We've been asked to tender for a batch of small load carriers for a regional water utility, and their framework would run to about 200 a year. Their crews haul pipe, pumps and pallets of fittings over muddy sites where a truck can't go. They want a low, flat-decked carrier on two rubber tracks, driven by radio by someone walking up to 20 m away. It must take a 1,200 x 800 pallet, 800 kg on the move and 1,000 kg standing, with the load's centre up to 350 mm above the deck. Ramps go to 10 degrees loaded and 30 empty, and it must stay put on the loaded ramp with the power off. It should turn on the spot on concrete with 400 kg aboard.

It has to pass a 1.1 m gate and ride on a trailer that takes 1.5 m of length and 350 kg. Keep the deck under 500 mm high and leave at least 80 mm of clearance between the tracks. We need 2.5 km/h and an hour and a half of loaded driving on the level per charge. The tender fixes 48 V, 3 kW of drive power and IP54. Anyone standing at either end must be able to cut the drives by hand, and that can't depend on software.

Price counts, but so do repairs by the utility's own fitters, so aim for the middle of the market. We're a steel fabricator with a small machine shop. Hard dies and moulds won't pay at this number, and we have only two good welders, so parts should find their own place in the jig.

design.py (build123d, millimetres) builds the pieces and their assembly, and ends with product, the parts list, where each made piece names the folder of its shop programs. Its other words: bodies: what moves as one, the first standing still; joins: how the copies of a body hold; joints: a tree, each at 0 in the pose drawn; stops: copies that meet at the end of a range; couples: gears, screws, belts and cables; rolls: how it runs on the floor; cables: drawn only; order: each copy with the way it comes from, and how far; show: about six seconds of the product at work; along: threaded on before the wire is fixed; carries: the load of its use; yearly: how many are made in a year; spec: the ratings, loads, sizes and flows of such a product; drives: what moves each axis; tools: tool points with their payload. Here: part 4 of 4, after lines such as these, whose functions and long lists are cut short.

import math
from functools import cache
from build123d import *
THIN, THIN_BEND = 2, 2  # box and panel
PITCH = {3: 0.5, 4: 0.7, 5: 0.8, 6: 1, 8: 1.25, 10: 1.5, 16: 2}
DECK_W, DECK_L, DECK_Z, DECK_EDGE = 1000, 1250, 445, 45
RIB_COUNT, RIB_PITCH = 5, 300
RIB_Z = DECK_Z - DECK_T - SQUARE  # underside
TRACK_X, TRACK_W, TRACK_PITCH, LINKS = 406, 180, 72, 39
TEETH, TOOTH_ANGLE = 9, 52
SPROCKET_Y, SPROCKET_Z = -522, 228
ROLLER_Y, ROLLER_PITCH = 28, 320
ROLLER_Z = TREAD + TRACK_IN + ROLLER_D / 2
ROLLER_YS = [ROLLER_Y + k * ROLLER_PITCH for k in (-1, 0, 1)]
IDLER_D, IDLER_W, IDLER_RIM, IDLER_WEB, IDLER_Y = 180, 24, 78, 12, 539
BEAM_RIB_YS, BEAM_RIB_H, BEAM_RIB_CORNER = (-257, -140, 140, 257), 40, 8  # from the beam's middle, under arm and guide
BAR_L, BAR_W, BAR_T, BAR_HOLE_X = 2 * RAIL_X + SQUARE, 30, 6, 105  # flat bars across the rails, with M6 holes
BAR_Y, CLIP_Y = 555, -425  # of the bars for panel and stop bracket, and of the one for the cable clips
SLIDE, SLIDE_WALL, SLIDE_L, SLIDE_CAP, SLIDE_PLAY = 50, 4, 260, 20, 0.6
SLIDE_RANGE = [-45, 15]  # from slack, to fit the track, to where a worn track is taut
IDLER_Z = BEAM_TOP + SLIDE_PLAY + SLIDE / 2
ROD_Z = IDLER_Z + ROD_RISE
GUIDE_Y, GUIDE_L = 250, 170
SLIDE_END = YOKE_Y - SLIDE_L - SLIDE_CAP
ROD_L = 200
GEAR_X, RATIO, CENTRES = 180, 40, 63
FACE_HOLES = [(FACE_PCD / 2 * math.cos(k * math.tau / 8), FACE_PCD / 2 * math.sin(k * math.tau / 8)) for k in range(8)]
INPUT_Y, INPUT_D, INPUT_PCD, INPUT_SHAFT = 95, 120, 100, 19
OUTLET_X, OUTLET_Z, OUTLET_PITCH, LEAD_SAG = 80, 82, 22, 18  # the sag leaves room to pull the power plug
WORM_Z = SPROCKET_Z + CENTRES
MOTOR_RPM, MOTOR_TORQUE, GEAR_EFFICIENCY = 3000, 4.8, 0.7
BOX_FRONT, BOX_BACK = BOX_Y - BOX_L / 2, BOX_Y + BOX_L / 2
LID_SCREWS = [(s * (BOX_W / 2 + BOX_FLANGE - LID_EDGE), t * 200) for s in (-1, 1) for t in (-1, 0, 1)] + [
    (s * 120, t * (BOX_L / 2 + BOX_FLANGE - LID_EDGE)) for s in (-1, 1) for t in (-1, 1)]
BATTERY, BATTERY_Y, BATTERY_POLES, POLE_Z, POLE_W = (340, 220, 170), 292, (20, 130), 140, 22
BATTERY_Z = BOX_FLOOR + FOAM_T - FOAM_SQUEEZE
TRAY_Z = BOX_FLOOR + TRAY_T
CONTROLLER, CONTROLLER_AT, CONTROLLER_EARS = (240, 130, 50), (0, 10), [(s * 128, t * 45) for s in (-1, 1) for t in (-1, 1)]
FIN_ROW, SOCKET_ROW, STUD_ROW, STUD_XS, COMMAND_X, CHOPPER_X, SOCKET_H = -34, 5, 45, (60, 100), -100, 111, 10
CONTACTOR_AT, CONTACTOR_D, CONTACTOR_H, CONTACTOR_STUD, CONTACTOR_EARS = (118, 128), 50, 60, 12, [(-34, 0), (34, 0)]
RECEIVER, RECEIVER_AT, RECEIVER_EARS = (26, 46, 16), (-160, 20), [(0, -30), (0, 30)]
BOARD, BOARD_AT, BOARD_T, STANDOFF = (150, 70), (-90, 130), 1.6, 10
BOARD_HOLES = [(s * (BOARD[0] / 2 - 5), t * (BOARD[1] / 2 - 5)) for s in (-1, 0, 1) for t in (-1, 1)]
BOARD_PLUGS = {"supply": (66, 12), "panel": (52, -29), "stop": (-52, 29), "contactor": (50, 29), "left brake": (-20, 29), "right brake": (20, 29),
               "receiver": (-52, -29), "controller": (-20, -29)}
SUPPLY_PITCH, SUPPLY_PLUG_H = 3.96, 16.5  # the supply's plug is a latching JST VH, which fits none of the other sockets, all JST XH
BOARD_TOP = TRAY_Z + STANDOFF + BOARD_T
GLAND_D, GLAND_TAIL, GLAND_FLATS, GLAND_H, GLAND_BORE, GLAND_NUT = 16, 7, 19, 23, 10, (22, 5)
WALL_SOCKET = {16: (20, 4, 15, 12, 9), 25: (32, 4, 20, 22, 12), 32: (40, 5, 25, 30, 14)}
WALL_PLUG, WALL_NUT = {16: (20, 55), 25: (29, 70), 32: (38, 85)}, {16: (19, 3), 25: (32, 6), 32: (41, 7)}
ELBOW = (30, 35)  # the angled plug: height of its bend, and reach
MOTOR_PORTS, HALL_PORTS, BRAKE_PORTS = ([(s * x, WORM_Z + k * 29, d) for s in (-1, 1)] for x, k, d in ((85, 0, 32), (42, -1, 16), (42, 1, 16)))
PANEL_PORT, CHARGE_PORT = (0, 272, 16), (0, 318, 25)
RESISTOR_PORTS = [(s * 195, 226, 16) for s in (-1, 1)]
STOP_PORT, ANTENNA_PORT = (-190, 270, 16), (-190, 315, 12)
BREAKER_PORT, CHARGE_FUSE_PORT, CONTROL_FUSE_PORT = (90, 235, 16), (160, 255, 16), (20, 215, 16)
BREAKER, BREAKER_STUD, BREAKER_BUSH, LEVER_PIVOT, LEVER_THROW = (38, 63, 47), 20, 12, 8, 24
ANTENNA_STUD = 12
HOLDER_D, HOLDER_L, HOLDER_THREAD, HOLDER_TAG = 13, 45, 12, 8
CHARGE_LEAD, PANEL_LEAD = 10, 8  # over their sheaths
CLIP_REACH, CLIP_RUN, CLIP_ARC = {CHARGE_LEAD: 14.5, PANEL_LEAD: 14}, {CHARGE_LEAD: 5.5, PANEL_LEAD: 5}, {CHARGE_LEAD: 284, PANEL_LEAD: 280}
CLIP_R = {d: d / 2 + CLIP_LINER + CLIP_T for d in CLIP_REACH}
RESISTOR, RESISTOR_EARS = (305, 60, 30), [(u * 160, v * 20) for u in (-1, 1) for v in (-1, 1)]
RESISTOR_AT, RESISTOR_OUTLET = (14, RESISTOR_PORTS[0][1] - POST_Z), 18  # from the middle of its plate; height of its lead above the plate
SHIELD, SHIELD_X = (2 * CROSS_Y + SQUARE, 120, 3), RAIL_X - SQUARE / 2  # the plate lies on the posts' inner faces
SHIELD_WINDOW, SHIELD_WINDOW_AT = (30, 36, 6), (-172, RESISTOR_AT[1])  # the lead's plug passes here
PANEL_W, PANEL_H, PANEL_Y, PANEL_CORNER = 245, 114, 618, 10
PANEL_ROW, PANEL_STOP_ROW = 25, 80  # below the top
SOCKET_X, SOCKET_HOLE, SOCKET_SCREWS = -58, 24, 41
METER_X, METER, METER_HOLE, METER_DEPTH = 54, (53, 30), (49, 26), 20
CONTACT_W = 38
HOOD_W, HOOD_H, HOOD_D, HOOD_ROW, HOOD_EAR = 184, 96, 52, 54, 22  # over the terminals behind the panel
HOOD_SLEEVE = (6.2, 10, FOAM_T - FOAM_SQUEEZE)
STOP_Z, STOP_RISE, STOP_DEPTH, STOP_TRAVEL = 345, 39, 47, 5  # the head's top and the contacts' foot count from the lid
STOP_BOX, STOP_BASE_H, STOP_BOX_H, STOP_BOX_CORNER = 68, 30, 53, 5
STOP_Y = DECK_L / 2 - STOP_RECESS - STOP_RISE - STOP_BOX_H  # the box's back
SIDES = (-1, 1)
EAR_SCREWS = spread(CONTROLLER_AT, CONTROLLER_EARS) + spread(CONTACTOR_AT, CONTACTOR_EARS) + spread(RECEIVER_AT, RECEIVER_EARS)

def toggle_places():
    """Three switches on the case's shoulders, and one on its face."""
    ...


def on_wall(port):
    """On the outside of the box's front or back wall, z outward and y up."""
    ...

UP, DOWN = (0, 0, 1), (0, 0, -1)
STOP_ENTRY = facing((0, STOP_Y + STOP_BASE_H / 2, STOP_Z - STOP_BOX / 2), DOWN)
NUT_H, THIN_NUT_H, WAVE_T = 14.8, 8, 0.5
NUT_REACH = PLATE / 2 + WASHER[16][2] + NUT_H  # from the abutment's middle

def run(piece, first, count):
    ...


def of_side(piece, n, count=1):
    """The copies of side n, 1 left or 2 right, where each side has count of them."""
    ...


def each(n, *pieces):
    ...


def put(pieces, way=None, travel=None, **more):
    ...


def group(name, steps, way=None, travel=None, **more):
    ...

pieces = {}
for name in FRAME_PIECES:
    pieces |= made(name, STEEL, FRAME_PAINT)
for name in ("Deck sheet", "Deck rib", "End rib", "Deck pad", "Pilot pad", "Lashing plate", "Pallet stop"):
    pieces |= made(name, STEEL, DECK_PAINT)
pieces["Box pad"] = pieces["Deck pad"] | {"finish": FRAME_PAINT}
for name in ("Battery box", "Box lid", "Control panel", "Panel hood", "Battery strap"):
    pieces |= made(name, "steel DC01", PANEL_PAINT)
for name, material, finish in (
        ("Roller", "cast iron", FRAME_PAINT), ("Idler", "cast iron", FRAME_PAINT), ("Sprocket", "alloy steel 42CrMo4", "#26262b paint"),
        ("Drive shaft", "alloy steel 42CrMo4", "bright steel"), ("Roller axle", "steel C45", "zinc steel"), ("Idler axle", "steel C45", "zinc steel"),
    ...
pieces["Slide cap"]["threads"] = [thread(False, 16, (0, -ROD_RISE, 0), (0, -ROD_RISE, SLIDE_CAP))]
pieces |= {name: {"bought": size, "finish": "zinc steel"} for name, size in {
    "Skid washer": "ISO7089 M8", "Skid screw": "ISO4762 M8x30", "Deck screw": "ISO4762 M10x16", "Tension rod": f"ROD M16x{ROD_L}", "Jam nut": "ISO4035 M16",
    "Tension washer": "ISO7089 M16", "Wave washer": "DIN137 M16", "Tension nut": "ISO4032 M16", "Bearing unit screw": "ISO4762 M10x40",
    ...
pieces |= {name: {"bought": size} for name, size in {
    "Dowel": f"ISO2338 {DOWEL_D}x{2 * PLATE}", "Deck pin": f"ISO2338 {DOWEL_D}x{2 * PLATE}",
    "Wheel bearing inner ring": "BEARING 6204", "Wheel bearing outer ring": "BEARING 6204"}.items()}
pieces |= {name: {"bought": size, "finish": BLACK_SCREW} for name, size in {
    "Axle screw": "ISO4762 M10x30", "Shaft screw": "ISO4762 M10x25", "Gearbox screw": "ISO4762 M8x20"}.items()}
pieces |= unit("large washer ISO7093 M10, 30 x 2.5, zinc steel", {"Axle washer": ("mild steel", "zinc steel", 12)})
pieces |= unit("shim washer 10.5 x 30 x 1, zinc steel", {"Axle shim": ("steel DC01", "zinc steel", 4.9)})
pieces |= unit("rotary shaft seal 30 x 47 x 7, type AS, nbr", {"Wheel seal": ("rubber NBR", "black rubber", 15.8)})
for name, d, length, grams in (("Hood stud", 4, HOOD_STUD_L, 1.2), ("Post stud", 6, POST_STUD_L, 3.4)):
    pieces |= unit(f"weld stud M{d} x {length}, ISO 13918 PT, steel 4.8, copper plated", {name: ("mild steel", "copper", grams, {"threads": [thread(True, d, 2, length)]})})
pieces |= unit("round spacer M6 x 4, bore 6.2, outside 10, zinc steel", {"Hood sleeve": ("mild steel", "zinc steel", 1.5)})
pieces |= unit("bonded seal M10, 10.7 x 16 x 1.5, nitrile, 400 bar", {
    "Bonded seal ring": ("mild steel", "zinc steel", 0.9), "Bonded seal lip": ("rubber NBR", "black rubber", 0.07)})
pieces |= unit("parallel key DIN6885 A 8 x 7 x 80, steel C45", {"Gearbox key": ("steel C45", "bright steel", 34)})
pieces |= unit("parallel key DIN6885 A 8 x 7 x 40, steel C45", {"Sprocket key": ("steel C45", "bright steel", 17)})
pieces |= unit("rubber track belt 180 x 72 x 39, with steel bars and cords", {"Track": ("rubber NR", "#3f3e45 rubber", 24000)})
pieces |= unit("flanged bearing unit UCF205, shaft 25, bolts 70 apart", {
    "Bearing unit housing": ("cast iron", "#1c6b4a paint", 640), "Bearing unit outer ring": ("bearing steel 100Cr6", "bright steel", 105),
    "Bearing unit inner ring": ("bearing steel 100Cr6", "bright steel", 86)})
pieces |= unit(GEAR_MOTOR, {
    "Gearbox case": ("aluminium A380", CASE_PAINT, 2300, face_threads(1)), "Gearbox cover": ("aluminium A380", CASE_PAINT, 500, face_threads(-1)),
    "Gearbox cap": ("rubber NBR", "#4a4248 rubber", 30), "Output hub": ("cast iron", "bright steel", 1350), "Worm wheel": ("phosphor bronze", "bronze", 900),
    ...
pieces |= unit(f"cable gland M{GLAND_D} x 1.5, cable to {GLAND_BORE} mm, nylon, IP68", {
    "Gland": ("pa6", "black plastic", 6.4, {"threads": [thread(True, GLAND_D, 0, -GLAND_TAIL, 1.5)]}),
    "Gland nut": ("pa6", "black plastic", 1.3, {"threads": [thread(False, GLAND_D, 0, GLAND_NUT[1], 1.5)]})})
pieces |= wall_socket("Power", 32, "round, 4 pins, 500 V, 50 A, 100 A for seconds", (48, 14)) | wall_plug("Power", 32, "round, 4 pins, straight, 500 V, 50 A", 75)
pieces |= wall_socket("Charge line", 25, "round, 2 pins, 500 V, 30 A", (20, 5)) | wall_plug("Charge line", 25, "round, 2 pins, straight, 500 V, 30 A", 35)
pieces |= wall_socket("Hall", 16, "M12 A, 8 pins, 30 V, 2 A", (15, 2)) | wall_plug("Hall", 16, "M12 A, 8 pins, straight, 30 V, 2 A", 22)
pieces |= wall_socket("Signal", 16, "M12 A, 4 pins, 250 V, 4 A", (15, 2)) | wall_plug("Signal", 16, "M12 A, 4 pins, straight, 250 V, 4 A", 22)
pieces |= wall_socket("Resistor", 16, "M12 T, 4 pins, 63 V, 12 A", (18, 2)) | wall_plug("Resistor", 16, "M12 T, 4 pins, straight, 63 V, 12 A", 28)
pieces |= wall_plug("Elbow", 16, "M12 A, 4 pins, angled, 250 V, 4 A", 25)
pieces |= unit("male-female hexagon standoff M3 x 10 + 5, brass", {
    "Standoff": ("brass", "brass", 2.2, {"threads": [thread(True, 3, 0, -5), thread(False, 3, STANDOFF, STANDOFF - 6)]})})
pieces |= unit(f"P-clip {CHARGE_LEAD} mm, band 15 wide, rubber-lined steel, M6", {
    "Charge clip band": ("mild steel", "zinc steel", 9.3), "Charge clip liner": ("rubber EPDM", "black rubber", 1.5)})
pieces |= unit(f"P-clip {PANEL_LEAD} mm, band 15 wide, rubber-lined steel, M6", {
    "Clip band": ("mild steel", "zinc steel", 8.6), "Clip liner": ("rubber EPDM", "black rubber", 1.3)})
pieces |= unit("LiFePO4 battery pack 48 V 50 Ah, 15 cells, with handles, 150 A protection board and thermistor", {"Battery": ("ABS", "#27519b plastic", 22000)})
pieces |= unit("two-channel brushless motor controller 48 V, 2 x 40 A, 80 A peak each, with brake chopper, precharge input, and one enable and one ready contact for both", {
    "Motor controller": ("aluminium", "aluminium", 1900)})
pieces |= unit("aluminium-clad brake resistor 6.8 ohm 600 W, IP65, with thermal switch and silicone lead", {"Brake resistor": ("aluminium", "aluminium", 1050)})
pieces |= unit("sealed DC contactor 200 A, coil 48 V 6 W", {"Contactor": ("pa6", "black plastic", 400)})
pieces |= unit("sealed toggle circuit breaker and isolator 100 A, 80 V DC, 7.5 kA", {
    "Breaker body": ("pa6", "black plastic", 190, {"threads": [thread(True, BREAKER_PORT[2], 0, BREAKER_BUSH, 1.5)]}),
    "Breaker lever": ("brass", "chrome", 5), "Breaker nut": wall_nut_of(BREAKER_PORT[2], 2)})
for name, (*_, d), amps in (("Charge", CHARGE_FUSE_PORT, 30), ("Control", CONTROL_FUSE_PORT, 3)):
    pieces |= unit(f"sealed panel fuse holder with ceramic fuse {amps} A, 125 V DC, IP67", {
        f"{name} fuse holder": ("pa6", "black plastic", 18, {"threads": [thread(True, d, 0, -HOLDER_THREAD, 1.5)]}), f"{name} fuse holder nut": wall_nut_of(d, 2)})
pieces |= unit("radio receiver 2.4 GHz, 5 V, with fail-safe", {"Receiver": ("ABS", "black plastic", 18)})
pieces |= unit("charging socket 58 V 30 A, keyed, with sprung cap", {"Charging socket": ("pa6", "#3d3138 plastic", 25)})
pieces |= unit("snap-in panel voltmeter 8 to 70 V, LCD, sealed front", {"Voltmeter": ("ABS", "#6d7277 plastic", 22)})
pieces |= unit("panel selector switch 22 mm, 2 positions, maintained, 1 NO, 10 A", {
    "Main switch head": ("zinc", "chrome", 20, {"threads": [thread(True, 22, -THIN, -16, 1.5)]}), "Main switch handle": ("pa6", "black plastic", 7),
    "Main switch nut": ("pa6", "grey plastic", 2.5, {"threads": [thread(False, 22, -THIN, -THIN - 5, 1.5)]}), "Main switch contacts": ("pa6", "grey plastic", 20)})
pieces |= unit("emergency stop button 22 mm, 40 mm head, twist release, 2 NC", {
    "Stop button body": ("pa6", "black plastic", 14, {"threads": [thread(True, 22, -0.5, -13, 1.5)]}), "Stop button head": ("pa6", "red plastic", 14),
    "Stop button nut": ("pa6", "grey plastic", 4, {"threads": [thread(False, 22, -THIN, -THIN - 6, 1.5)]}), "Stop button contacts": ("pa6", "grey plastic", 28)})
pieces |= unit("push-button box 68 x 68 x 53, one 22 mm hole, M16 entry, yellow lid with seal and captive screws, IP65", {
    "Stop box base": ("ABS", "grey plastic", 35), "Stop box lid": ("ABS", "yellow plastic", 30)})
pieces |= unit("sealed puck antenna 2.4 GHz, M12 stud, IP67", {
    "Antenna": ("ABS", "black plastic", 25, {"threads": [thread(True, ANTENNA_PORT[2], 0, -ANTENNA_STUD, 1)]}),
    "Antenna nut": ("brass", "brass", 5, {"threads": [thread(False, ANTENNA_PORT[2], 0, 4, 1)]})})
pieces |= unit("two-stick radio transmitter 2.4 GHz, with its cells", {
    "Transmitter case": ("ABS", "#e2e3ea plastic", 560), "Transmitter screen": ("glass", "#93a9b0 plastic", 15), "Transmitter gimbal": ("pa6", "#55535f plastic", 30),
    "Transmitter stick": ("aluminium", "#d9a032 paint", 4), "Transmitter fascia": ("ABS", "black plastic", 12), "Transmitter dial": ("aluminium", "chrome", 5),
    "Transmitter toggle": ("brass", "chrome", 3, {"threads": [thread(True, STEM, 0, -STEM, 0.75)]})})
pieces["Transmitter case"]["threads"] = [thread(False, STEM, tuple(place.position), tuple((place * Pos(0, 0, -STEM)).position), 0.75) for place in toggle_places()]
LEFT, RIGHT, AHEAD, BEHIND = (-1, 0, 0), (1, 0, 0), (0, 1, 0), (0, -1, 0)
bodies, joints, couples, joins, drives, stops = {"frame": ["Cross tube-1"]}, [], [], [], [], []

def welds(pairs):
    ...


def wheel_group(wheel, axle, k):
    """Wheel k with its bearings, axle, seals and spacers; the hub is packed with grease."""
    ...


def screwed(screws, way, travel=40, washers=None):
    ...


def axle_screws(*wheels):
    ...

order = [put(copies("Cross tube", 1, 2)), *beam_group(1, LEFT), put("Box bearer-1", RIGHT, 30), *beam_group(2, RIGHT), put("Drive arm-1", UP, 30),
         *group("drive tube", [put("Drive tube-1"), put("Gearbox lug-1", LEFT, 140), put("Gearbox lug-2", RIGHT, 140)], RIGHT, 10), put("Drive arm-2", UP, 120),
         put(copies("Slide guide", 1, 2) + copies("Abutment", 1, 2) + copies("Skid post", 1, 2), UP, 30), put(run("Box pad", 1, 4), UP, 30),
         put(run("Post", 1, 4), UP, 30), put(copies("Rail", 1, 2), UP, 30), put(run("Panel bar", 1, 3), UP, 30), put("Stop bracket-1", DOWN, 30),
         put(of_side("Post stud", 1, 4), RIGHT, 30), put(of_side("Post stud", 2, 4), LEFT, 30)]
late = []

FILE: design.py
for n, (s, side) in enumerate(zip(SIDES, ("left", "right")), 1):
    out, inward, beam = (s, 0, 0), (-s, 0, 0), f"Side beam-{n}"
    track, sprocket, idler, shaft = each(n, "Track", "Sprocket", "Idler", "Drive shaft")
    joins += welds((piece, beam) for piece in ["Cross tube-1", "Cross tube-2", "Box bearer-1", *each(n, "Drive arm", "Slide guide", "Abutment", "Skid post")])
    joins += welds((piece, beam) for piece in [f"Abutment foot-{n}", *of_side("Beam rib", n, len(BEAM_RIB_YS)), *of_side("Axle saddle", n, 6)])
    joins += welds([each(n, "Abutment", "Abutment foot"), (f"Box pad-{n}", "Box bearer-1"), (f"Box pad-{n + 2}", "Cross tube-2")])
    joins += welds((bar, f"Rail-{n}") for bar in run("Panel bar", 1, 3))
    joins += [[dowel, f"Gearbox lug-{n}", "press"] for dowel in of_side("Dowel", n, 2)]
    joins += welds((piece, "Drive tube-1") for piece in each(n, "Drive arm", "Gearbox lug"))
    joins += welds(pair for k, post in enumerate(of_side("Post", n, 2), 1) for pair in ((post, f"Cross tube-{k}"), (post, f"Rail-{n}")))
    joins += welds((stud, f"Post-{2 * n - 1 + k // 2}") for k, stud in enumerate(of_side("Post stud", n, 4)))
    joins += welds([each(n, "Slide cap", "Slide tube"), each(n, "Slide tube", "Fork yoke"), *[(cheek, f"Fork yoke-{n}") for cheek in of_side("Fork cheek", n, 2)]])
    joins += welds((pad, f"Deck rib-{k}") for pad, k in zip([*of_side("Deck pad", n, 2), f"Pilot pad-{n}"], (1, 3, 2)))
    joins += [[*each(n, "Deck pin", "Pilot pad"), "press"], *[[clinch, f"Resistor plate-{n}", "press"] for clinch in of_side("Resistor nut", n, 4)]]

    # Track drive: motor, worm, wheel, hollow hub, key, shaft, key, sprocket, track
    # The shaft is located along its axis by its collar and the bearing unit's two grub screws, which no join names
    bodies[f"{side} sprocket"] = each(n, "Drive shaft", "Sprocket", "Gearbox key", "Sprocket key", "Output hub", "Worm wheel", "Bearing unit inner ring") + \
        of_side("Shaft washer", n, 2) + of_side("Shaft screw", n, 2)
    bodies[f"{side} rotor"] = each(n, "Motor rotor", "Worm")
    joints += [{"name": f"{side} track", "type": "hinge", "on": "frame", "moves": f"{side} sprocket", "at": [s * TRACK_X, SPROCKET_Y, SPROCKET_Z], "axis": [-1, 0, 0]},
               {"name": f"{side} motor", "type": "hinge", "on": "frame", "moves": f"{side} rotor", "at": [s * GEAR_X, SPROCKET_Y, WORM_Z], "axis": [0, 1, 0]}]
    couples += [{"follows": f"{side} motor", "drive": f"{side} track", "ratio": RATIO, "between": each(n, "Worm", "Worm wheel"), "unit": True}]
    rated = round(MOTOR_TORQUE * RATIO * GEAR_EFFICIENCY)
    drives += [{"joint": f"{side} track", "by": each(n, "Motor stator", "Motor rotor"), "rated": rated, "peak": 2 * rated, "speed": MOTOR_RPM * 6 / RATIO, "brake": True}]

    for place, y in enumerate(ROLLER_YS, 1):
        k, name = 3 * (n - 1) + place, f"{side} roller {place}"
        bodies[name] = [f"Roller-{k}", *of_side("Wheel bearing outer ring", k, 2), *of_side("Wheel seal", k, 2)]
        joints += [{"name": name, "type": "hinge", "on": "frame", "moves": name, "at": [s * TRACK_X, y, ROLLER_Z], "axis": [-1, 0, 0]}]
        couples += [{"follows": name, "drive": f"{side} track", "between": [f"Roller-{k}", sprocket], "belt": track}]
        order += group(name, wheel_group(f"Roller-{k}", f"Roller axle-{k}", k), DOWN, 110)
    order += axle_screws(*range(3 * n - 2, 3 * n + 1))

    # Tensioner: the nut on the idler's side pushes the slide out, the other locks it
    k, (push_nut, lock_nut), (push_washer, lock_washer) = 6 + n, of_side("Tension nut", n, 2), of_side("Tension washer", n, 2)
    turns, on_abutment = 360 / PITCH[16], [s * TRACK_X, ROLLER_Y, ROD_Z]
    bodies[f"{side} slide"] = each(n, "Slide tube", "Slide cap", "Fork yoke", "Tension rod", "Jam nut", "Idler axle") + of_side("Fork cheek", n, 2) + \
        [copy for piece in ("Wheel bearing inner ring", "Axle saddle", "Axle shim", "Axle spacer", "Axle washer", "Axle screw") for copy in of_side(piece, k, 2)]
    bodies |= {f"{side} idler": [idler, *of_side("Wheel bearing outer ring", k, 2), *of_side("Wheel seal", k, 2)],
               f"{side} push nut": [push_nut], f"{side} lock nut": [lock_nut]}
    saddles = of_side("Axle saddle", k, 2)
    joins += welds(zip(saddles, of_side("Fork cheek", n, 2)[::s]))
    joints += [{"name": f"{side} tension", "type": "slide", "on": "frame", "moves": f"{side} slide", "at": [s * TRACK_X, GUIDE_Y, IDLER_Z], "axis": [0, 1, 0], "range": SLIDE_RANGE,
                "after": {f"{side} push nut": -SLIDE_RANGE[0] * turns, f"{side} lock nut": SLIDE_RANGE[1] * turns}, "holds_by": [push_nut, push_washer]},
               {"name": f"{side} idler", "type": "hinge", "on": f"{side} slide", "moves": f"{side} idler", "at": [s * TRACK_X, IDLER_Y, IDLER_Z], "axis": [-1, 0, 0]},
               {"name": f"{side} push nut", "type": "screw", "on": f"{side} slide", "moves": f"{side} push nut", "at": on_abutment, "axis": [0, 1, 0], "pitch": PITCH[16],
                "range": [0, (SLIDE_END - THIN_NUT_H - ROLLER_Y - NUT_REACH) * turns], "holds_by": [push_nut, push_washer]},
               {"name": f"{side} lock nut", "type": "screw", "on": f"{side} slide", "moves": f"{side} lock nut", "at": on_abutment, "axis": [0, -1, 0], "pitch": PITCH[16],
                "range": [0, (ROLLER_Y - NUT_REACH + NUT_H - SLIDE_END - SLIDE_CAP + ROD_L) * turns], "comes_out": True, "holds_by": [lock_nut, f"Wave washer-{n}"]}]
    couples += [{"follows": f"{side} idler", "drive": f"{side} track", "between": [idler, sprocket], "belt": track}]
    stops += [{"joint": f"{side} tension", "at": at, "between": pair} for at, pair in zip(SLIDE_RANGE, ([push_nut, push_washer], [lock_nut, f"Wave washer-{n}"]))]
    order += group(f"{side} fork", [
        put(f"Fork yoke-{n}"), put(f"Slide tube-{n}", BEHIND, 20), put(of_side("Fork cheek", n, 2), AHEAD, 20), put(saddles, AHEAD, 70), put(f"Slide cap-{n}", BEHIND, 20),
        put(f"Tension rod-{n}", BEHIND, 30), put(f"Jam nut-{n}", BEHIND, ROD_L), put(push_nut, BEHIND, 100), put(push_washer, BEHIND, 90),
        *group(f"{side} idler", wheel_group(idler, f"Idler axle-{n}", k), AHEAD, 140), *axle_screws(k)], AHEAD, 420)
    order += [*[put(piece, path=[[0, -66, 0], [0, 0, 100]]) for piece in (lock_washer, f"Wave washer-{n}", lock_nut)], put(f"Skid-{n}", out, 30),
              *screwed(of_side("Skid screw", n, 2), out, 40, of_side("Skid washer", n, 2))]

    # The bearing unit hangs loose on two screws until the gearbox holds the shaft, and is tightened from outside where the shaft has put it.
    unit_screws, unit_washers, unit_nuts = (of_side(f"Bearing unit {piece}", n, 4) for piece in ("screw", "washer", "nut"))
    loose, last = ([*screwed(unit_screws[pair], out, 50, unit_washers[pair]), put(unit_nuts[pair], inward, 20)] for pair in (slice(0, 4, 3), slice(1, 3)))
    order += [put(each(n, "Bearing unit housing", "Bearing unit outer ring", "Bearing unit inner ring"), inward, 30), *loose,
              put(of_side("Dowel", n, 2), inward, 30), put(shaft, out, 260),
              put(each(n, "Gearbox key", "Sprocket key"), (0, -math.cos(math.radians(TOOTH_ANGLE)), math.sin(math.radians(TOOTH_ANGLE))), 15)]
    gear_motor = each(n, "Gearbox case", "Gearbox cover", "Gearbox cap", "Output hub", "Worm wheel", "Worm", "Worm bearing", "Input bearing", "Input seal", "Motor flange",
                      "Motor housing", "Motor stator", "Motor rotor", "Motor shield", "Hall board", "Motor brake", "Motor cowl") + \
        [copy for piece in ("Output bearing", "Output seal", "Motor bearing") for copy in of_side(piece, n, 2)]
    late += [*group(f"{side} gear motor", [put(gear_motor), put(f"Gearbox plate-{n}", out, 20), *screwed(of_side("Gearbox screw", n, len(FACE_HOLES)), out)],
                    path=[[-s * 135, 0, 0], [0, -420, 0]]),
             *screwed(of_side("Mount screw", n, 4), inward, 30), *screwed(f"Shaft screw-{2 * n - 1}", inward, 30, f"Shaft washer-{2 * n - 1}"),
             *last, put(sprocket, out, 70), *screwed(f"Shaft screw-{2 * n}", out, 30, f"Shaft washer-{2 * n}"), put(track, in_place="wound")]
    order += [*group(f"{side} resistor", [put(f"Resistor plate-{n}"), put(of_side("Resistor nut", n, 4), inward, 20), put(f"Brake resistor-{n}", out, 20),
                                          *screwed(of_side("Resistor screw", n, 4), out)], inward, 60),
              *screwed(of_side("Post nut", n, 4), inward, 70, of_side("Post washer", n, 4))]

bodies |= {"switch handle": ["Main switch handle-1"], "stop head": ["Stop button head-1"], "panel stop head": ["Stop button head-2"], "breaker lever": ["Breaker lever-1"]}
joints += [{"name": "main switch", "type": "hinge", "on": "frame", "moves": "switch handle", "at": [0, -PANEL_Y, RIB_Z - PANEL_ROW], "axis": [0, -1, 0], "range": [0, 90],
            "holds_by": ["Main switch handle-1", "Main switch head-1"]},
           {"name": "stop button", "type": "slide", "on": "frame", "moves": "stop head", "at": [0, STOP_Y + STOP_BOX_H, STOP_Z], "axis": [0, -1, 0], "range": [0, STOP_TRAVEL],
            "holds_by": ["Stop button head-1", "Stop button body-1"]},
           {"name": "panel stop button", "type": "slide", "on": "frame", "moves": "panel stop head", "at": [0, -PANEL_Y, RIB_Z - PANEL_STOP_ROW], "axis": [0, 1, 0],
            "range": [0, STOP_TRAVEL], "holds_by": ["Stop button head-2", "Stop button body-2"]},
           {"name": "isolator", "type": "hinge", "on": "frame", "moves": "breaker lever", "at": [BREAKER_PORT[0], BOX_BACK + LEVER_PIVOT, BREAKER_PORT[1]],
            "axis": [-1, 0, 0], "range": [0, LEVER_THROW], "holds_by": ["Breaker lever-1", "Breaker body-1"]}]
joins += welds([("Stop bracket-1", "Panel bar-3"), *[(stud, "Control panel-1") for stud in run("Hood stud", 1, 2)]])
deck_ribs, lashing_plates, pallet_stops = run("Deck rib", 1, RIB_COUNT - 2) + run("End rib", 1, 2), run("Lashing plate", 1, 4), run("Pallet stop", 1, 4)
joins += welds((piece, "Deck sheet-1") for piece in deck_ribs + lashing_plates)
joins += [[piece, "Deck sheet-1", "rests"] for piece in pallet_stops]
clinched = run("Plate stud", 1, 4) + run("Strap stud", 1, 2) + run("Lid standoff", 1, len(LID_SCREWS))
joins += [[piece, "Battery box-1", "press"] for piece in clinched]
joins += [[foam, "Battery box-1", "glue"] for foam in run("Battery pad", 1, 2)]
joins += [["Voltmeter-1", "Control panel-1", "snap"], ["Transmitter case-1", "Deck sheet-1", "rests"]]
joins += [[piece, "Transmitter case-1", "glue"] for piece in each(1, "Transmitter screen", "Transmitter fascia")]
joins += [[piece, "Transmitter case-1", "press"] for piece in ["Transmitter dial-1", *run("Transmitter gimbal", 1, 2)]]
joins += [[*each(k, "Transmitter stick", "Transmitter gimbal"), "press"] for k in (1, 2)]
front_sockets = run("Power socket", 1, 2) + run("Hall socket", 1, 2) + run("Signal socket", 1, 3) + run("Resistor socket", 1, 2) + ["Charge line socket-1"]
back_fittings = ["Signal socket-4", "Charge fuse holder-1", "Control fuse holder-1", "Antenna-1"]
hood_glands = run("Gland", 2, 2)


def nuts_of(fittings):
    return [copy.replace("-", " nut-") for copy in fittings]


order += late + [
    *group("box", [put("Battery box-1"), put(clinched, DOWN, 20), put(front_sockets, BEHIND, 35), put(nuts_of(front_sockets), AHEAD, 35),
                   put(back_fittings, AHEAD, 60), put(nuts_of(back_fittings), BEHIND, 60),
                   put(each(1, "Breaker body", "Breaker lever"), BEHIND, 40), put("Breaker nut-1", AHEAD, 40)], UP, 260),
    *screwed(run("Box screw", 1, 4), UP, 200, run("Bonded seal ring", 1, 4) + run("Bonded seal lip", 1, 4)),
    *group("electrics", [put("Mounting plate-1"), put(each(1, "Motor controller", "Contactor", "Receiver"), UP, 20),
                         *screwed(run("Ear screw", 1, len(EAR_SCREWS)), UP, 80), put(run("Standoff", 1, len(BOARD_HOLES)), UP, 20), put("Interface board-1", UP, 70),
                         *screwed(run("Board screw", 1, len(BOARD_HOLES)), UP, 70)], path=[[0, 0, 20], [0, 30, 0], [0, 0, 220]]),
    *screwed(run("Plate nut", 1, 4), UP, 200), put(run("Battery pad", 1, 2), UP, 240), put("Battery-1", UP, 240), put("Battery strap-1", UP, 240),
    *screwed(run("Strap nut", 1, 2), UP, 200), put("Lid gasket-1", UP, 60), put("Box lid-1", UP, 70), *screwed(run("Lid screw", 1, len(LID_SCREWS)), UP),
    put(run("Power plug", 1, 2) + run("Hall plug", 1, 2) + run("Signal plug", 1, 3) + run("Resistor plug", 1, 2) + ["Charge line plug-1"], BEHIND, 25),
    put("Elbow plug-1", AHEAD, 25),
    *group("panel", [put("Control panel-1"), put(of_side("Hood stud", 1, 2), AHEAD, 20), put(each(1, "Charging socket", "Voltmeter"), BEHIND, 35),
                     *screwed(run("Socket screw", 1, 2), BEHIND, 20), put(run("Socket nut", 1, 2), AHEAD, 35), put(each(1, "Main switch head", "Main switch handle"), BEHIND, 25),
                     put("Main switch nut-1", AHEAD, 35), put("Main switch contacts-1", AHEAD, 25),
                     put(each(2, "Stop button body", "Stop button head"), BEHIND, 25), put("Stop button nut-2", AHEAD, 35), put("Stop button contacts-2", AHEAD, 25),
                     put(run("Hood sleeve", 1, 2), AHEAD, 20), put("Hood gasket-1", AHEAD, 50),
                     *group("hood", [put("Panel hood-1"), put(hood_glands, AHEAD, 20), put(nuts_of(hood_glands), BEHIND, 60)], AHEAD, 60),
                     put(run("Hood nut", 1, 2), AHEAD, 60)], BEHIND, 100),
    *group("stop box", [put("Stop box base-1"), put("Gland-1", DOWN, 20), put("Gland nut-1", path=[[0, 0, 15], [0, 40, 0]])], AHEAD, 110),
    *screwed(run("Stop box screw", 1, 2), AHEAD, 110),
    *group("stop button", [put("Stop box lid-1"), put(each(1, "Stop button body", "Stop button head"), AHEAD, 25), put("Stop button nut-1", BEHIND, 35),
                           put("Stop button contacts-1", BEHIND, 25)], AHEAD, 110),
    put(each(1, "Charge clip band", "Charge clip liner", "Clip band", "Clip liner"), DOWN, 260),
    *screwed(run("Panel screw", 1, 2) + run("Clip screw", 1, 2), DOWN, 260),
    *group("deck", [put("Deck sheet-1"), put(deck_ribs + lashing_plates, DOWN, 60), put(run("Deck pad", 1, 4) + run("Pilot pad", 1, 2), DOWN, 30),
                    put(run("Deck pin", 1, 2), DOWN, 30)], UP, 120),
    *screwed(run("Deck screw", 1, 4), DOWN, 320, run("Deck washer", 1, 4)),
    put(pallet_stops, UP, 80),
    put(each(1, "Transmitter case", "Transmitter screen", "Transmitter fascia", "Transmitter dial") + run("Transmitter gimbal", 1, 2) + run("Transmitter stick", 1, 2)
        + run("Transmitter toggle", 1, len(toggle_places())), UP, 30)]


# Rails
#   The pack has 15 cells: 48 V, and 54.8 V when full. Its breaker and both fuses are worked from outside, in the box's back wall.
#   48 V traction, 75 A rated and 150 A for seconds: battery, 100 A breaker, contactor, controller, back to the battery's minus, in 16 mm2.
#   48 V charge, 20 A: panel socket, 2 x 4 mm2, 30 A fuse, joining between breaker and contactor.
#   48 V control, 1.1 A: breaker, 3 A fuse, interface board, main switch (which also feeds the voltmeter), both stop buttons, then the three coils.
#   48 V precharge, 1.7 A falling to nothing in half a second: from the coils' plus through 33 ohm on the board to the controller.
#   5 V, 0.2 A: 100 V step-down converter on the board, for its processor and the receiver. The controller gives the Hall sensors their 5 V.
# Loads
#   Motors, 37 A rated and 75 A peak each: controller channels 1 and 2, 3 x 6 mm2. Hall sensors and thermistor: seven cores each, to the controller.
#   The controller keeps each motor's mean current under 30 A, the gearbox's catalogue torque; it gives more for 5 s in a minute, and ramps down on a hot thermistor.
#   Brake resistors, 8.4 A and 480 W each: the controller's chopper, from 57 V, when a full pack takes no more. A laden descent of 14 degrees returns 820 W.
#   Each has four cores of 1.5 mm2, two of them for its thermal switch, on which the controller ramps to a stop with the chopper still working.
#   Brakes, 0.42 A each, and contactor coil, 0.13 A: one low-side transistor each on the board, two cores each.
#   Switched off, the coils empty into a 24 V suppressor on the board, so that the brakes close quickly.
#   The controller's ready contact opens when either channel trips or loses its supply. It feeds the enable of both channels and switches the common return
#   of contactor and brakes, so both motors are cut as both brakes close. The processor reads it, and starts again only from neutral.
#   The board reads the controller's voltage: it closes the contactor within 3 V of the pack's, and won't start if the contactor has welded.
#   Stop button at the idler end: one NC contact in the coils' plus drops the contactor and closes both brakes, the other breaks the controller's enable.
#   At the panel's end the second stop button, with its two NC contacts in series, cuts the same coils, and so does the main switch.
#   Receiver: two sticks and a run/stop switch to the board, coaxial lead to the antenna in the box's back wall.
#   Board to controller: two speed pulses, enable, ready contact, precharge and ground.
# Inside the box each lead ends in a keyed plug or a crimped lug, of which only the sockets and studs are drawn
def lead(d, finish, *points):
    return {"d": d, "finish": finish, "through": [["frame", list(at), list(way)] for at, way in points]}


def at_wall(port, out, x=0, y=0):
    """A point so far outside the wall, beside the port's axis."""
    return tuple(round(v, 3) for v in (on_wall(port) * Pos(x, y, out)).position)


def tail_of(port, y=0):
    return at_wall(port, -WALL_SOCKET[port[2]][2], 0, y)


def plug_of(port):
    return at_wall(port, WALL_SOCKET[port[2]][1] + WALL_PLUG[port[2]][1])


def on_breaker(stud, way):
    """The lug on the line stud (1) or the load stud (-1), where a lead leaves it toward -x or +x."""
    return at_wall(BREAKER_PORT, -THIN - BREAKER[2] - SOCKET_H / 2, -6 * way, stud * BREAKER_STUD)


def holder_feed(port, way):
    return at_wall(port, -HOLDER_L - HOLDER_TAG / 2, -3 * way)


def holder_outlet(port, way):
    return at_wall(port, 15 - HOLDER_L, -way * HOLDER_D / 2)


def along_battery(s, z):
    """Between the battery's end and the box's side, toward the front."""
    return [((s * LANE_X, BATTERY_Y + way * (BATTERY[1] / 2 - 15), z), BEHIND) for way in (1, -1)]


def through_hood(x):
    return [((x, step - HOOD_Y, ROW_Z), AHEAD) for step in (-GLAND_TAIL, GLAND_H)]


def off_entry(down):
    """A point on the axis of the stop box's gland."""
    return tuple(round(v, 3) for v in (STOP_ENTRY * Pos(0, 0, down)).position)


def down_to(at, height):
    return [((at[0], at[1], at[2] + height), DOWN), (at, DOWN)]


def up_from(at, height):
    return [(at, UP), ((at[0], at[1], at[2] + height), UP)]


def top_of(at, height, x=0, y=0):
    return at[0] + x, at[1] + y, TRAY_Z + height + SOCKET_H


def on_controller(x, y):
    return top_of(CONTROLLER_AT, CONTROLLER[2], x, y)


def on_contactor(x, y=0):
    return top_of(CONTACTOR_AT, CONTACTOR_H, x, y)


def through_clip(s, d):
    return [((s * (BAR_HOLE_X - CLIP_REACH[d]), CLIP_Y + step, RIB_Z - CLIP_R[d]), AHEAD) for step in (-25, 25)]


PLUG = {name: (BOARD_AT[0] + x, BOARD_AT[1] + y, BOARD_TOP) for name, (x, y) in BOARD_PLUGS.items()}
SUPPLY_PINS = [(PLUG["supply"][0] + s * SUPPLY_PITCH / 2, *PLUG["supply"][1:]) for s in SIDES]
POLE_Y, POLE_TOP = BATTERY_Y + BATTERY[1] / 2 + 0.7 * POLE_W, BATTERY_Z + POLE_Z
PLUS, MINUS = (BATTERY_POLES[0], POLE_Y, POLE_TOP - POLE_W / 2), (BATTERY_POLES[1] + POLE_W / 2, POLE_Y, POLE_TOP)
FEED_STUD = (CONTACTOR_AT[0] + CONTACTOR_STUD + 6, CONTACTOR_AT[1], TRAY_Z + CONTACTOR_H + SOCKET_H / 2)
OUTLET_Y, ROW_Z, HOOD_Y, LANE_X = SPROCKET_Y + INPUT_Y + OUTLET_Z, RIB_Z - PANEL_ROW, PANEL_Y - THIN - HOOD_SLEEVE[2] - HOOD_D, 196
BLACK, RED, GREY = "black rubber", "red plastic", "grey plastic"
cables = [
    # Traction
    lead(8, RED, (PLUS, DOWN), (on_breaker(1, -1), RIGHT)),
    lead(8, RED, (on_breaker(-1, 1), RIGHT), ((156, 426, 215), RIGHT), *along_battery(1, 215), (FEED_STUD, LEFT)),
    lead(8, RED, (on_contactor(-CONTACTOR_STUD), UP), ((103, 91, 272), BEHIND), (on_controller(STUD_XS[1], STUD_ROW), DOWN)),

    lead(8, BLACK, (MINUS, RIGHT), ((166, *MINUS[1:]), RIGHT), *along_battery(1, POLE_TOP), ((110, 90, POLE_TOP), (-0.82, -0.57, 0)),
         *down_to(on_controller(STUD_XS[0], STUD_ROW), 25)),
    # Charge
    lead(4, RED, (on_breaker(-1, 1), (0.7, 0, 0.7)), (holder_feed(CHARGE_FUSE_PORT, -1), RIGHT)),
    lead(4, RED, (holder_outlet(CHARGE_FUSE_PORT, 1), RIGHT), *along_battery(1, CHARGE_FUSE_PORT[1]), ((LANE_X - 10, 110, 280), (-0.3, -0.85, 0.43)),
         ((70, 30, 330), (-0.95, -0.3, 0)), (tail_of(CHARGE_PORT, 5), BEHIND)),
    lead(4, BLACK, *up_from(on_controller(STUD_XS[0], STUD_ROW - 7), 20), ((20, 10, 311), (-0.55, -0.83, 0)), (tail_of(CHARGE_PORT, -5), BEHIND)),
    lead(CHARGE_LEAD, BLACK, ((SOCKET_X, 26 - PANEL_Y, ROW_Z), AHEAD), *through_hood(SOCKET_X), *through_clip(-1, CHARGE_LEAD), (plug_of(CHARGE_PORT), AHEAD)),
    # Control
    lead(3, RED, (on_breaker(-1, -1), LEFT), (holder_feed(CONTROL_FUSE_PORT, 1), LEFT)),
    lead(3, RED, (holder_outlet(CONTROL_FUSE_PORT, -1), LEFT), ((-150, 450, 215), LEFT), *along_battery(-1, 215), ((-170, 173, 215), RIGHT),
         ((-52, 173, 215), RIGHT), *down_to(SUPPLY_PINS[0], SUPPLY_PLUG_H)),
    lead(3, BLACK, (on_controller(STUD_XS[0] - 7, STUD_ROW), UP), ((15, 98, 262), (-0.66, 0.75, 0)), *down_to(SUPPLY_PINS[1], 35)),
    lead(4, GREY, *up_from(PLUG["contactor"], 55), ((-5, 159, 270), RIGHT), ((86, 150, 270), RIGHT), (on_contactor(0, 17), DOWN)),
    lead(5, GREY, *up_from(PLUG["controller"], 48), ((-105, 78, 251), (0.2, -0.98, 0)), (on_controller(COMMAND_X, STUD_ROW), DOWN)),
    lead(4, GREY, ((RECEIVER_AT[0], RECEIVER_AT[1] + 15, TRAY_Z + RECEIVER[2]), UP), ((-151, 68, 222), AHEAD), *down_to(PLUG["receiver"], 5)),
    lead(5, GREY, (tail_of(PANEL_PORT), AHEAD), ((-20, 55, PANEL_PORT[1]), (-0.3, 0.95, 0)), *down_to(PLUG["panel"], 45)),
    lead(PANEL_LEAD, GREY, ((CONTACT_W / 2, 26 - PANEL_Y, ROW_Z), RIGHT), ((-SOCKET_X - 25, 26 - PANEL_Y, ROW_Z), RIGHT), *through_hood(-SOCKET_X),
         *through_clip(1, PANEL_LEAD), (plug_of(PANEL_PORT), AHEAD)),
    lead(3, GREY, ((10, 40 - PANEL_Y, ROW_Z - 5), DOWN), ((25, 40 - PANEL_Y, ROW_Z - 20), RIGHT), ((50, 40 - PANEL_Y, ROW_Z - 15), (0.95, 0, 0.3)),
         ((METER_X + 16, METER_DEPTH - PANEL_Y, ROW_Z - 9), BEHIND)),
    lead(4, GREY, ((-10, 40 - PANEL_Y, ROW_Z - 5), DOWN), ((-10, 40 - PANEL_Y, ROW_Z + PANEL_ROW - PANEL_STOP_ROW + 10), DOWN)),
    lead(5, GREY, (tail_of(STOP_PORT), BEHIND), *along_battery(-1, STOP_PORT[1]), ((-173, 163, 266), (0.86, -0.37, -0.35)), *down_to(PLUG["stop"], 50)),
    lead(5, GREY, (off_entry(10 - STOP_BOX / 2), DOWN), (off_entry(GLAND_H), DOWN), ((-35, STOP_Y + 10, 253), LEFT),
         (at_wall(STOP_PORT, WALL_SOCKET[STOP_PORT[2]][1] + ELBOW[0], -ELBOW[1]), LEFT)),
    lead(3, BLACK, (at_wall(ANTENNA_PORT, -ANTENNA_STUD), BEHIND), ((ANTENNA_PORT[0], 90, ANTENNA_PORT[1]), BEHIND),
         *down_to((RECEIVER_AT[0], RECEIVER_AT[1] - 15, TRAY_Z + RECEIVER[2]), 40))]
for s, side, motor, hall, brake, resistor in zip(SIDES, ("left", "right"), MOTOR_PORTS, HALL_PORTS, BRAKE_PORTS, RESISTOR_PORTS):
    x, switch = s * (GEAR_X - OUTLET_X), PLUG[f"{side} brake"]
    sag = ((x + motor[0]) / 2, (OUTLET_Y + plug_of(motor)[1]) / 2, WORM_Z - LEAD_SAG)
    cables += [lead(14, BLACK, ((x, OUTLET_Y, WORM_Z), AHEAD), (sag, (-s * 0.12, 0.99, 0)), (plug_of(motor), AHEAD))]
    cables += [lead(d, finish, ((x, OUTLET_Y, WORM_Z + k * OUTLET_PITCH), AHEAD), (plug_of(port), AHEAD)) for d, finish, k, port in ((6, GREY, -1, hall), (5, BLACK, 1, brake))]
    outlet, window_y = (s * (SHIELD_X + RESISTOR_OUTLET), ROLLER_Y + RESISTOR_AT[0] - RESISTOR[0] / 2 - 3, resistor[1]), ROLLER_Y + SHIELD_WINDOW_AT[0]
    cables += [lead(7, BLACK, (outlet, BEHIND), ((s * SHIELD_X, window_y, resistor[1]), (-s * 0.85, -0.53, 0)), ((s * 222, window_y - 13, resistor[1]), (-s, 0, 0)),
                    (plug_of(resistor), AHEAD)),
               lead(6, BLACK, (tail_of(resistor), AHEAD), ((s * 152, -5, 262), (-s * 0.9, 0.43, 0)), (on_controller(s * CHOPPER_X, SOCKET_ROW), DOWN))]
    cables += [lead(d, finish, (tail_of(port), AHEAD), (on_controller(port[0], SOCKET_ROW), DOWN)) for d, finish, port in ((14, BLACK, motor), (6, GREY, hall))]
    cables += [lead(4, BLACK, (tail_of(brake), AHEAD), ((brake[0], 10, 295), AHEAD), ((switch[0], switch[1] - 45, 295), AHEAD), *down_to(switch, 70))]

product = {
    "name": "Rubber tracked robot chassis",
    "yearly": 200,
    "pieces": pieces,
    "bodies": bodies,
    "joins": joins,
    "joints": joints,
    "stops": stops,
    "couples": couples,
    "drives": drives,
    # The full payload is lashed with its centre within 50 of the middle rollers and 400 above the deck at most, and is carried on slopes to 10 degrees
    # (30 empty). It is put on from the side: over 200 kg on an end of the deck alone tips the machine.
    # On concrete it turns on the spot with up to 450 kg, on the drives' peak; with more it steers while it rolls, in arcs of 4 m radius or wider.
    "tools": [{"on": "Deck sheet-1", "at": [0, 0, DECK_Z], "payload_kg": 800}],
    "carries": [{"on": ["Deck sheet-1"], "newtons": 9810}],
    "rolls": {"along": [0, 1, 0], "wheels": []},  # it runs on its tracks, nine pitches for each turn of the sprockets, and no wheel meets the floor
    "cables": cables,
    "order": order,
    "show": [{"move": {"main switch": 90}, "seconds": 0.5},
             {"move": {"roll": 2 * TEETH * TRACK_PITCH, "left track": 720, "right track": 720}, "seconds": 2.3},
             {"move": {"left track": 900, "right track": 540}, "seconds": 1},
             {"move": {"roll": 0, "left track": 180, "right track": -180}, "seconds": 2.3}],
    "spec": {"grams": 263000, "size": [None, DECK_W, None], "volts": 48, "watts": 3000, "ip": 54},
}
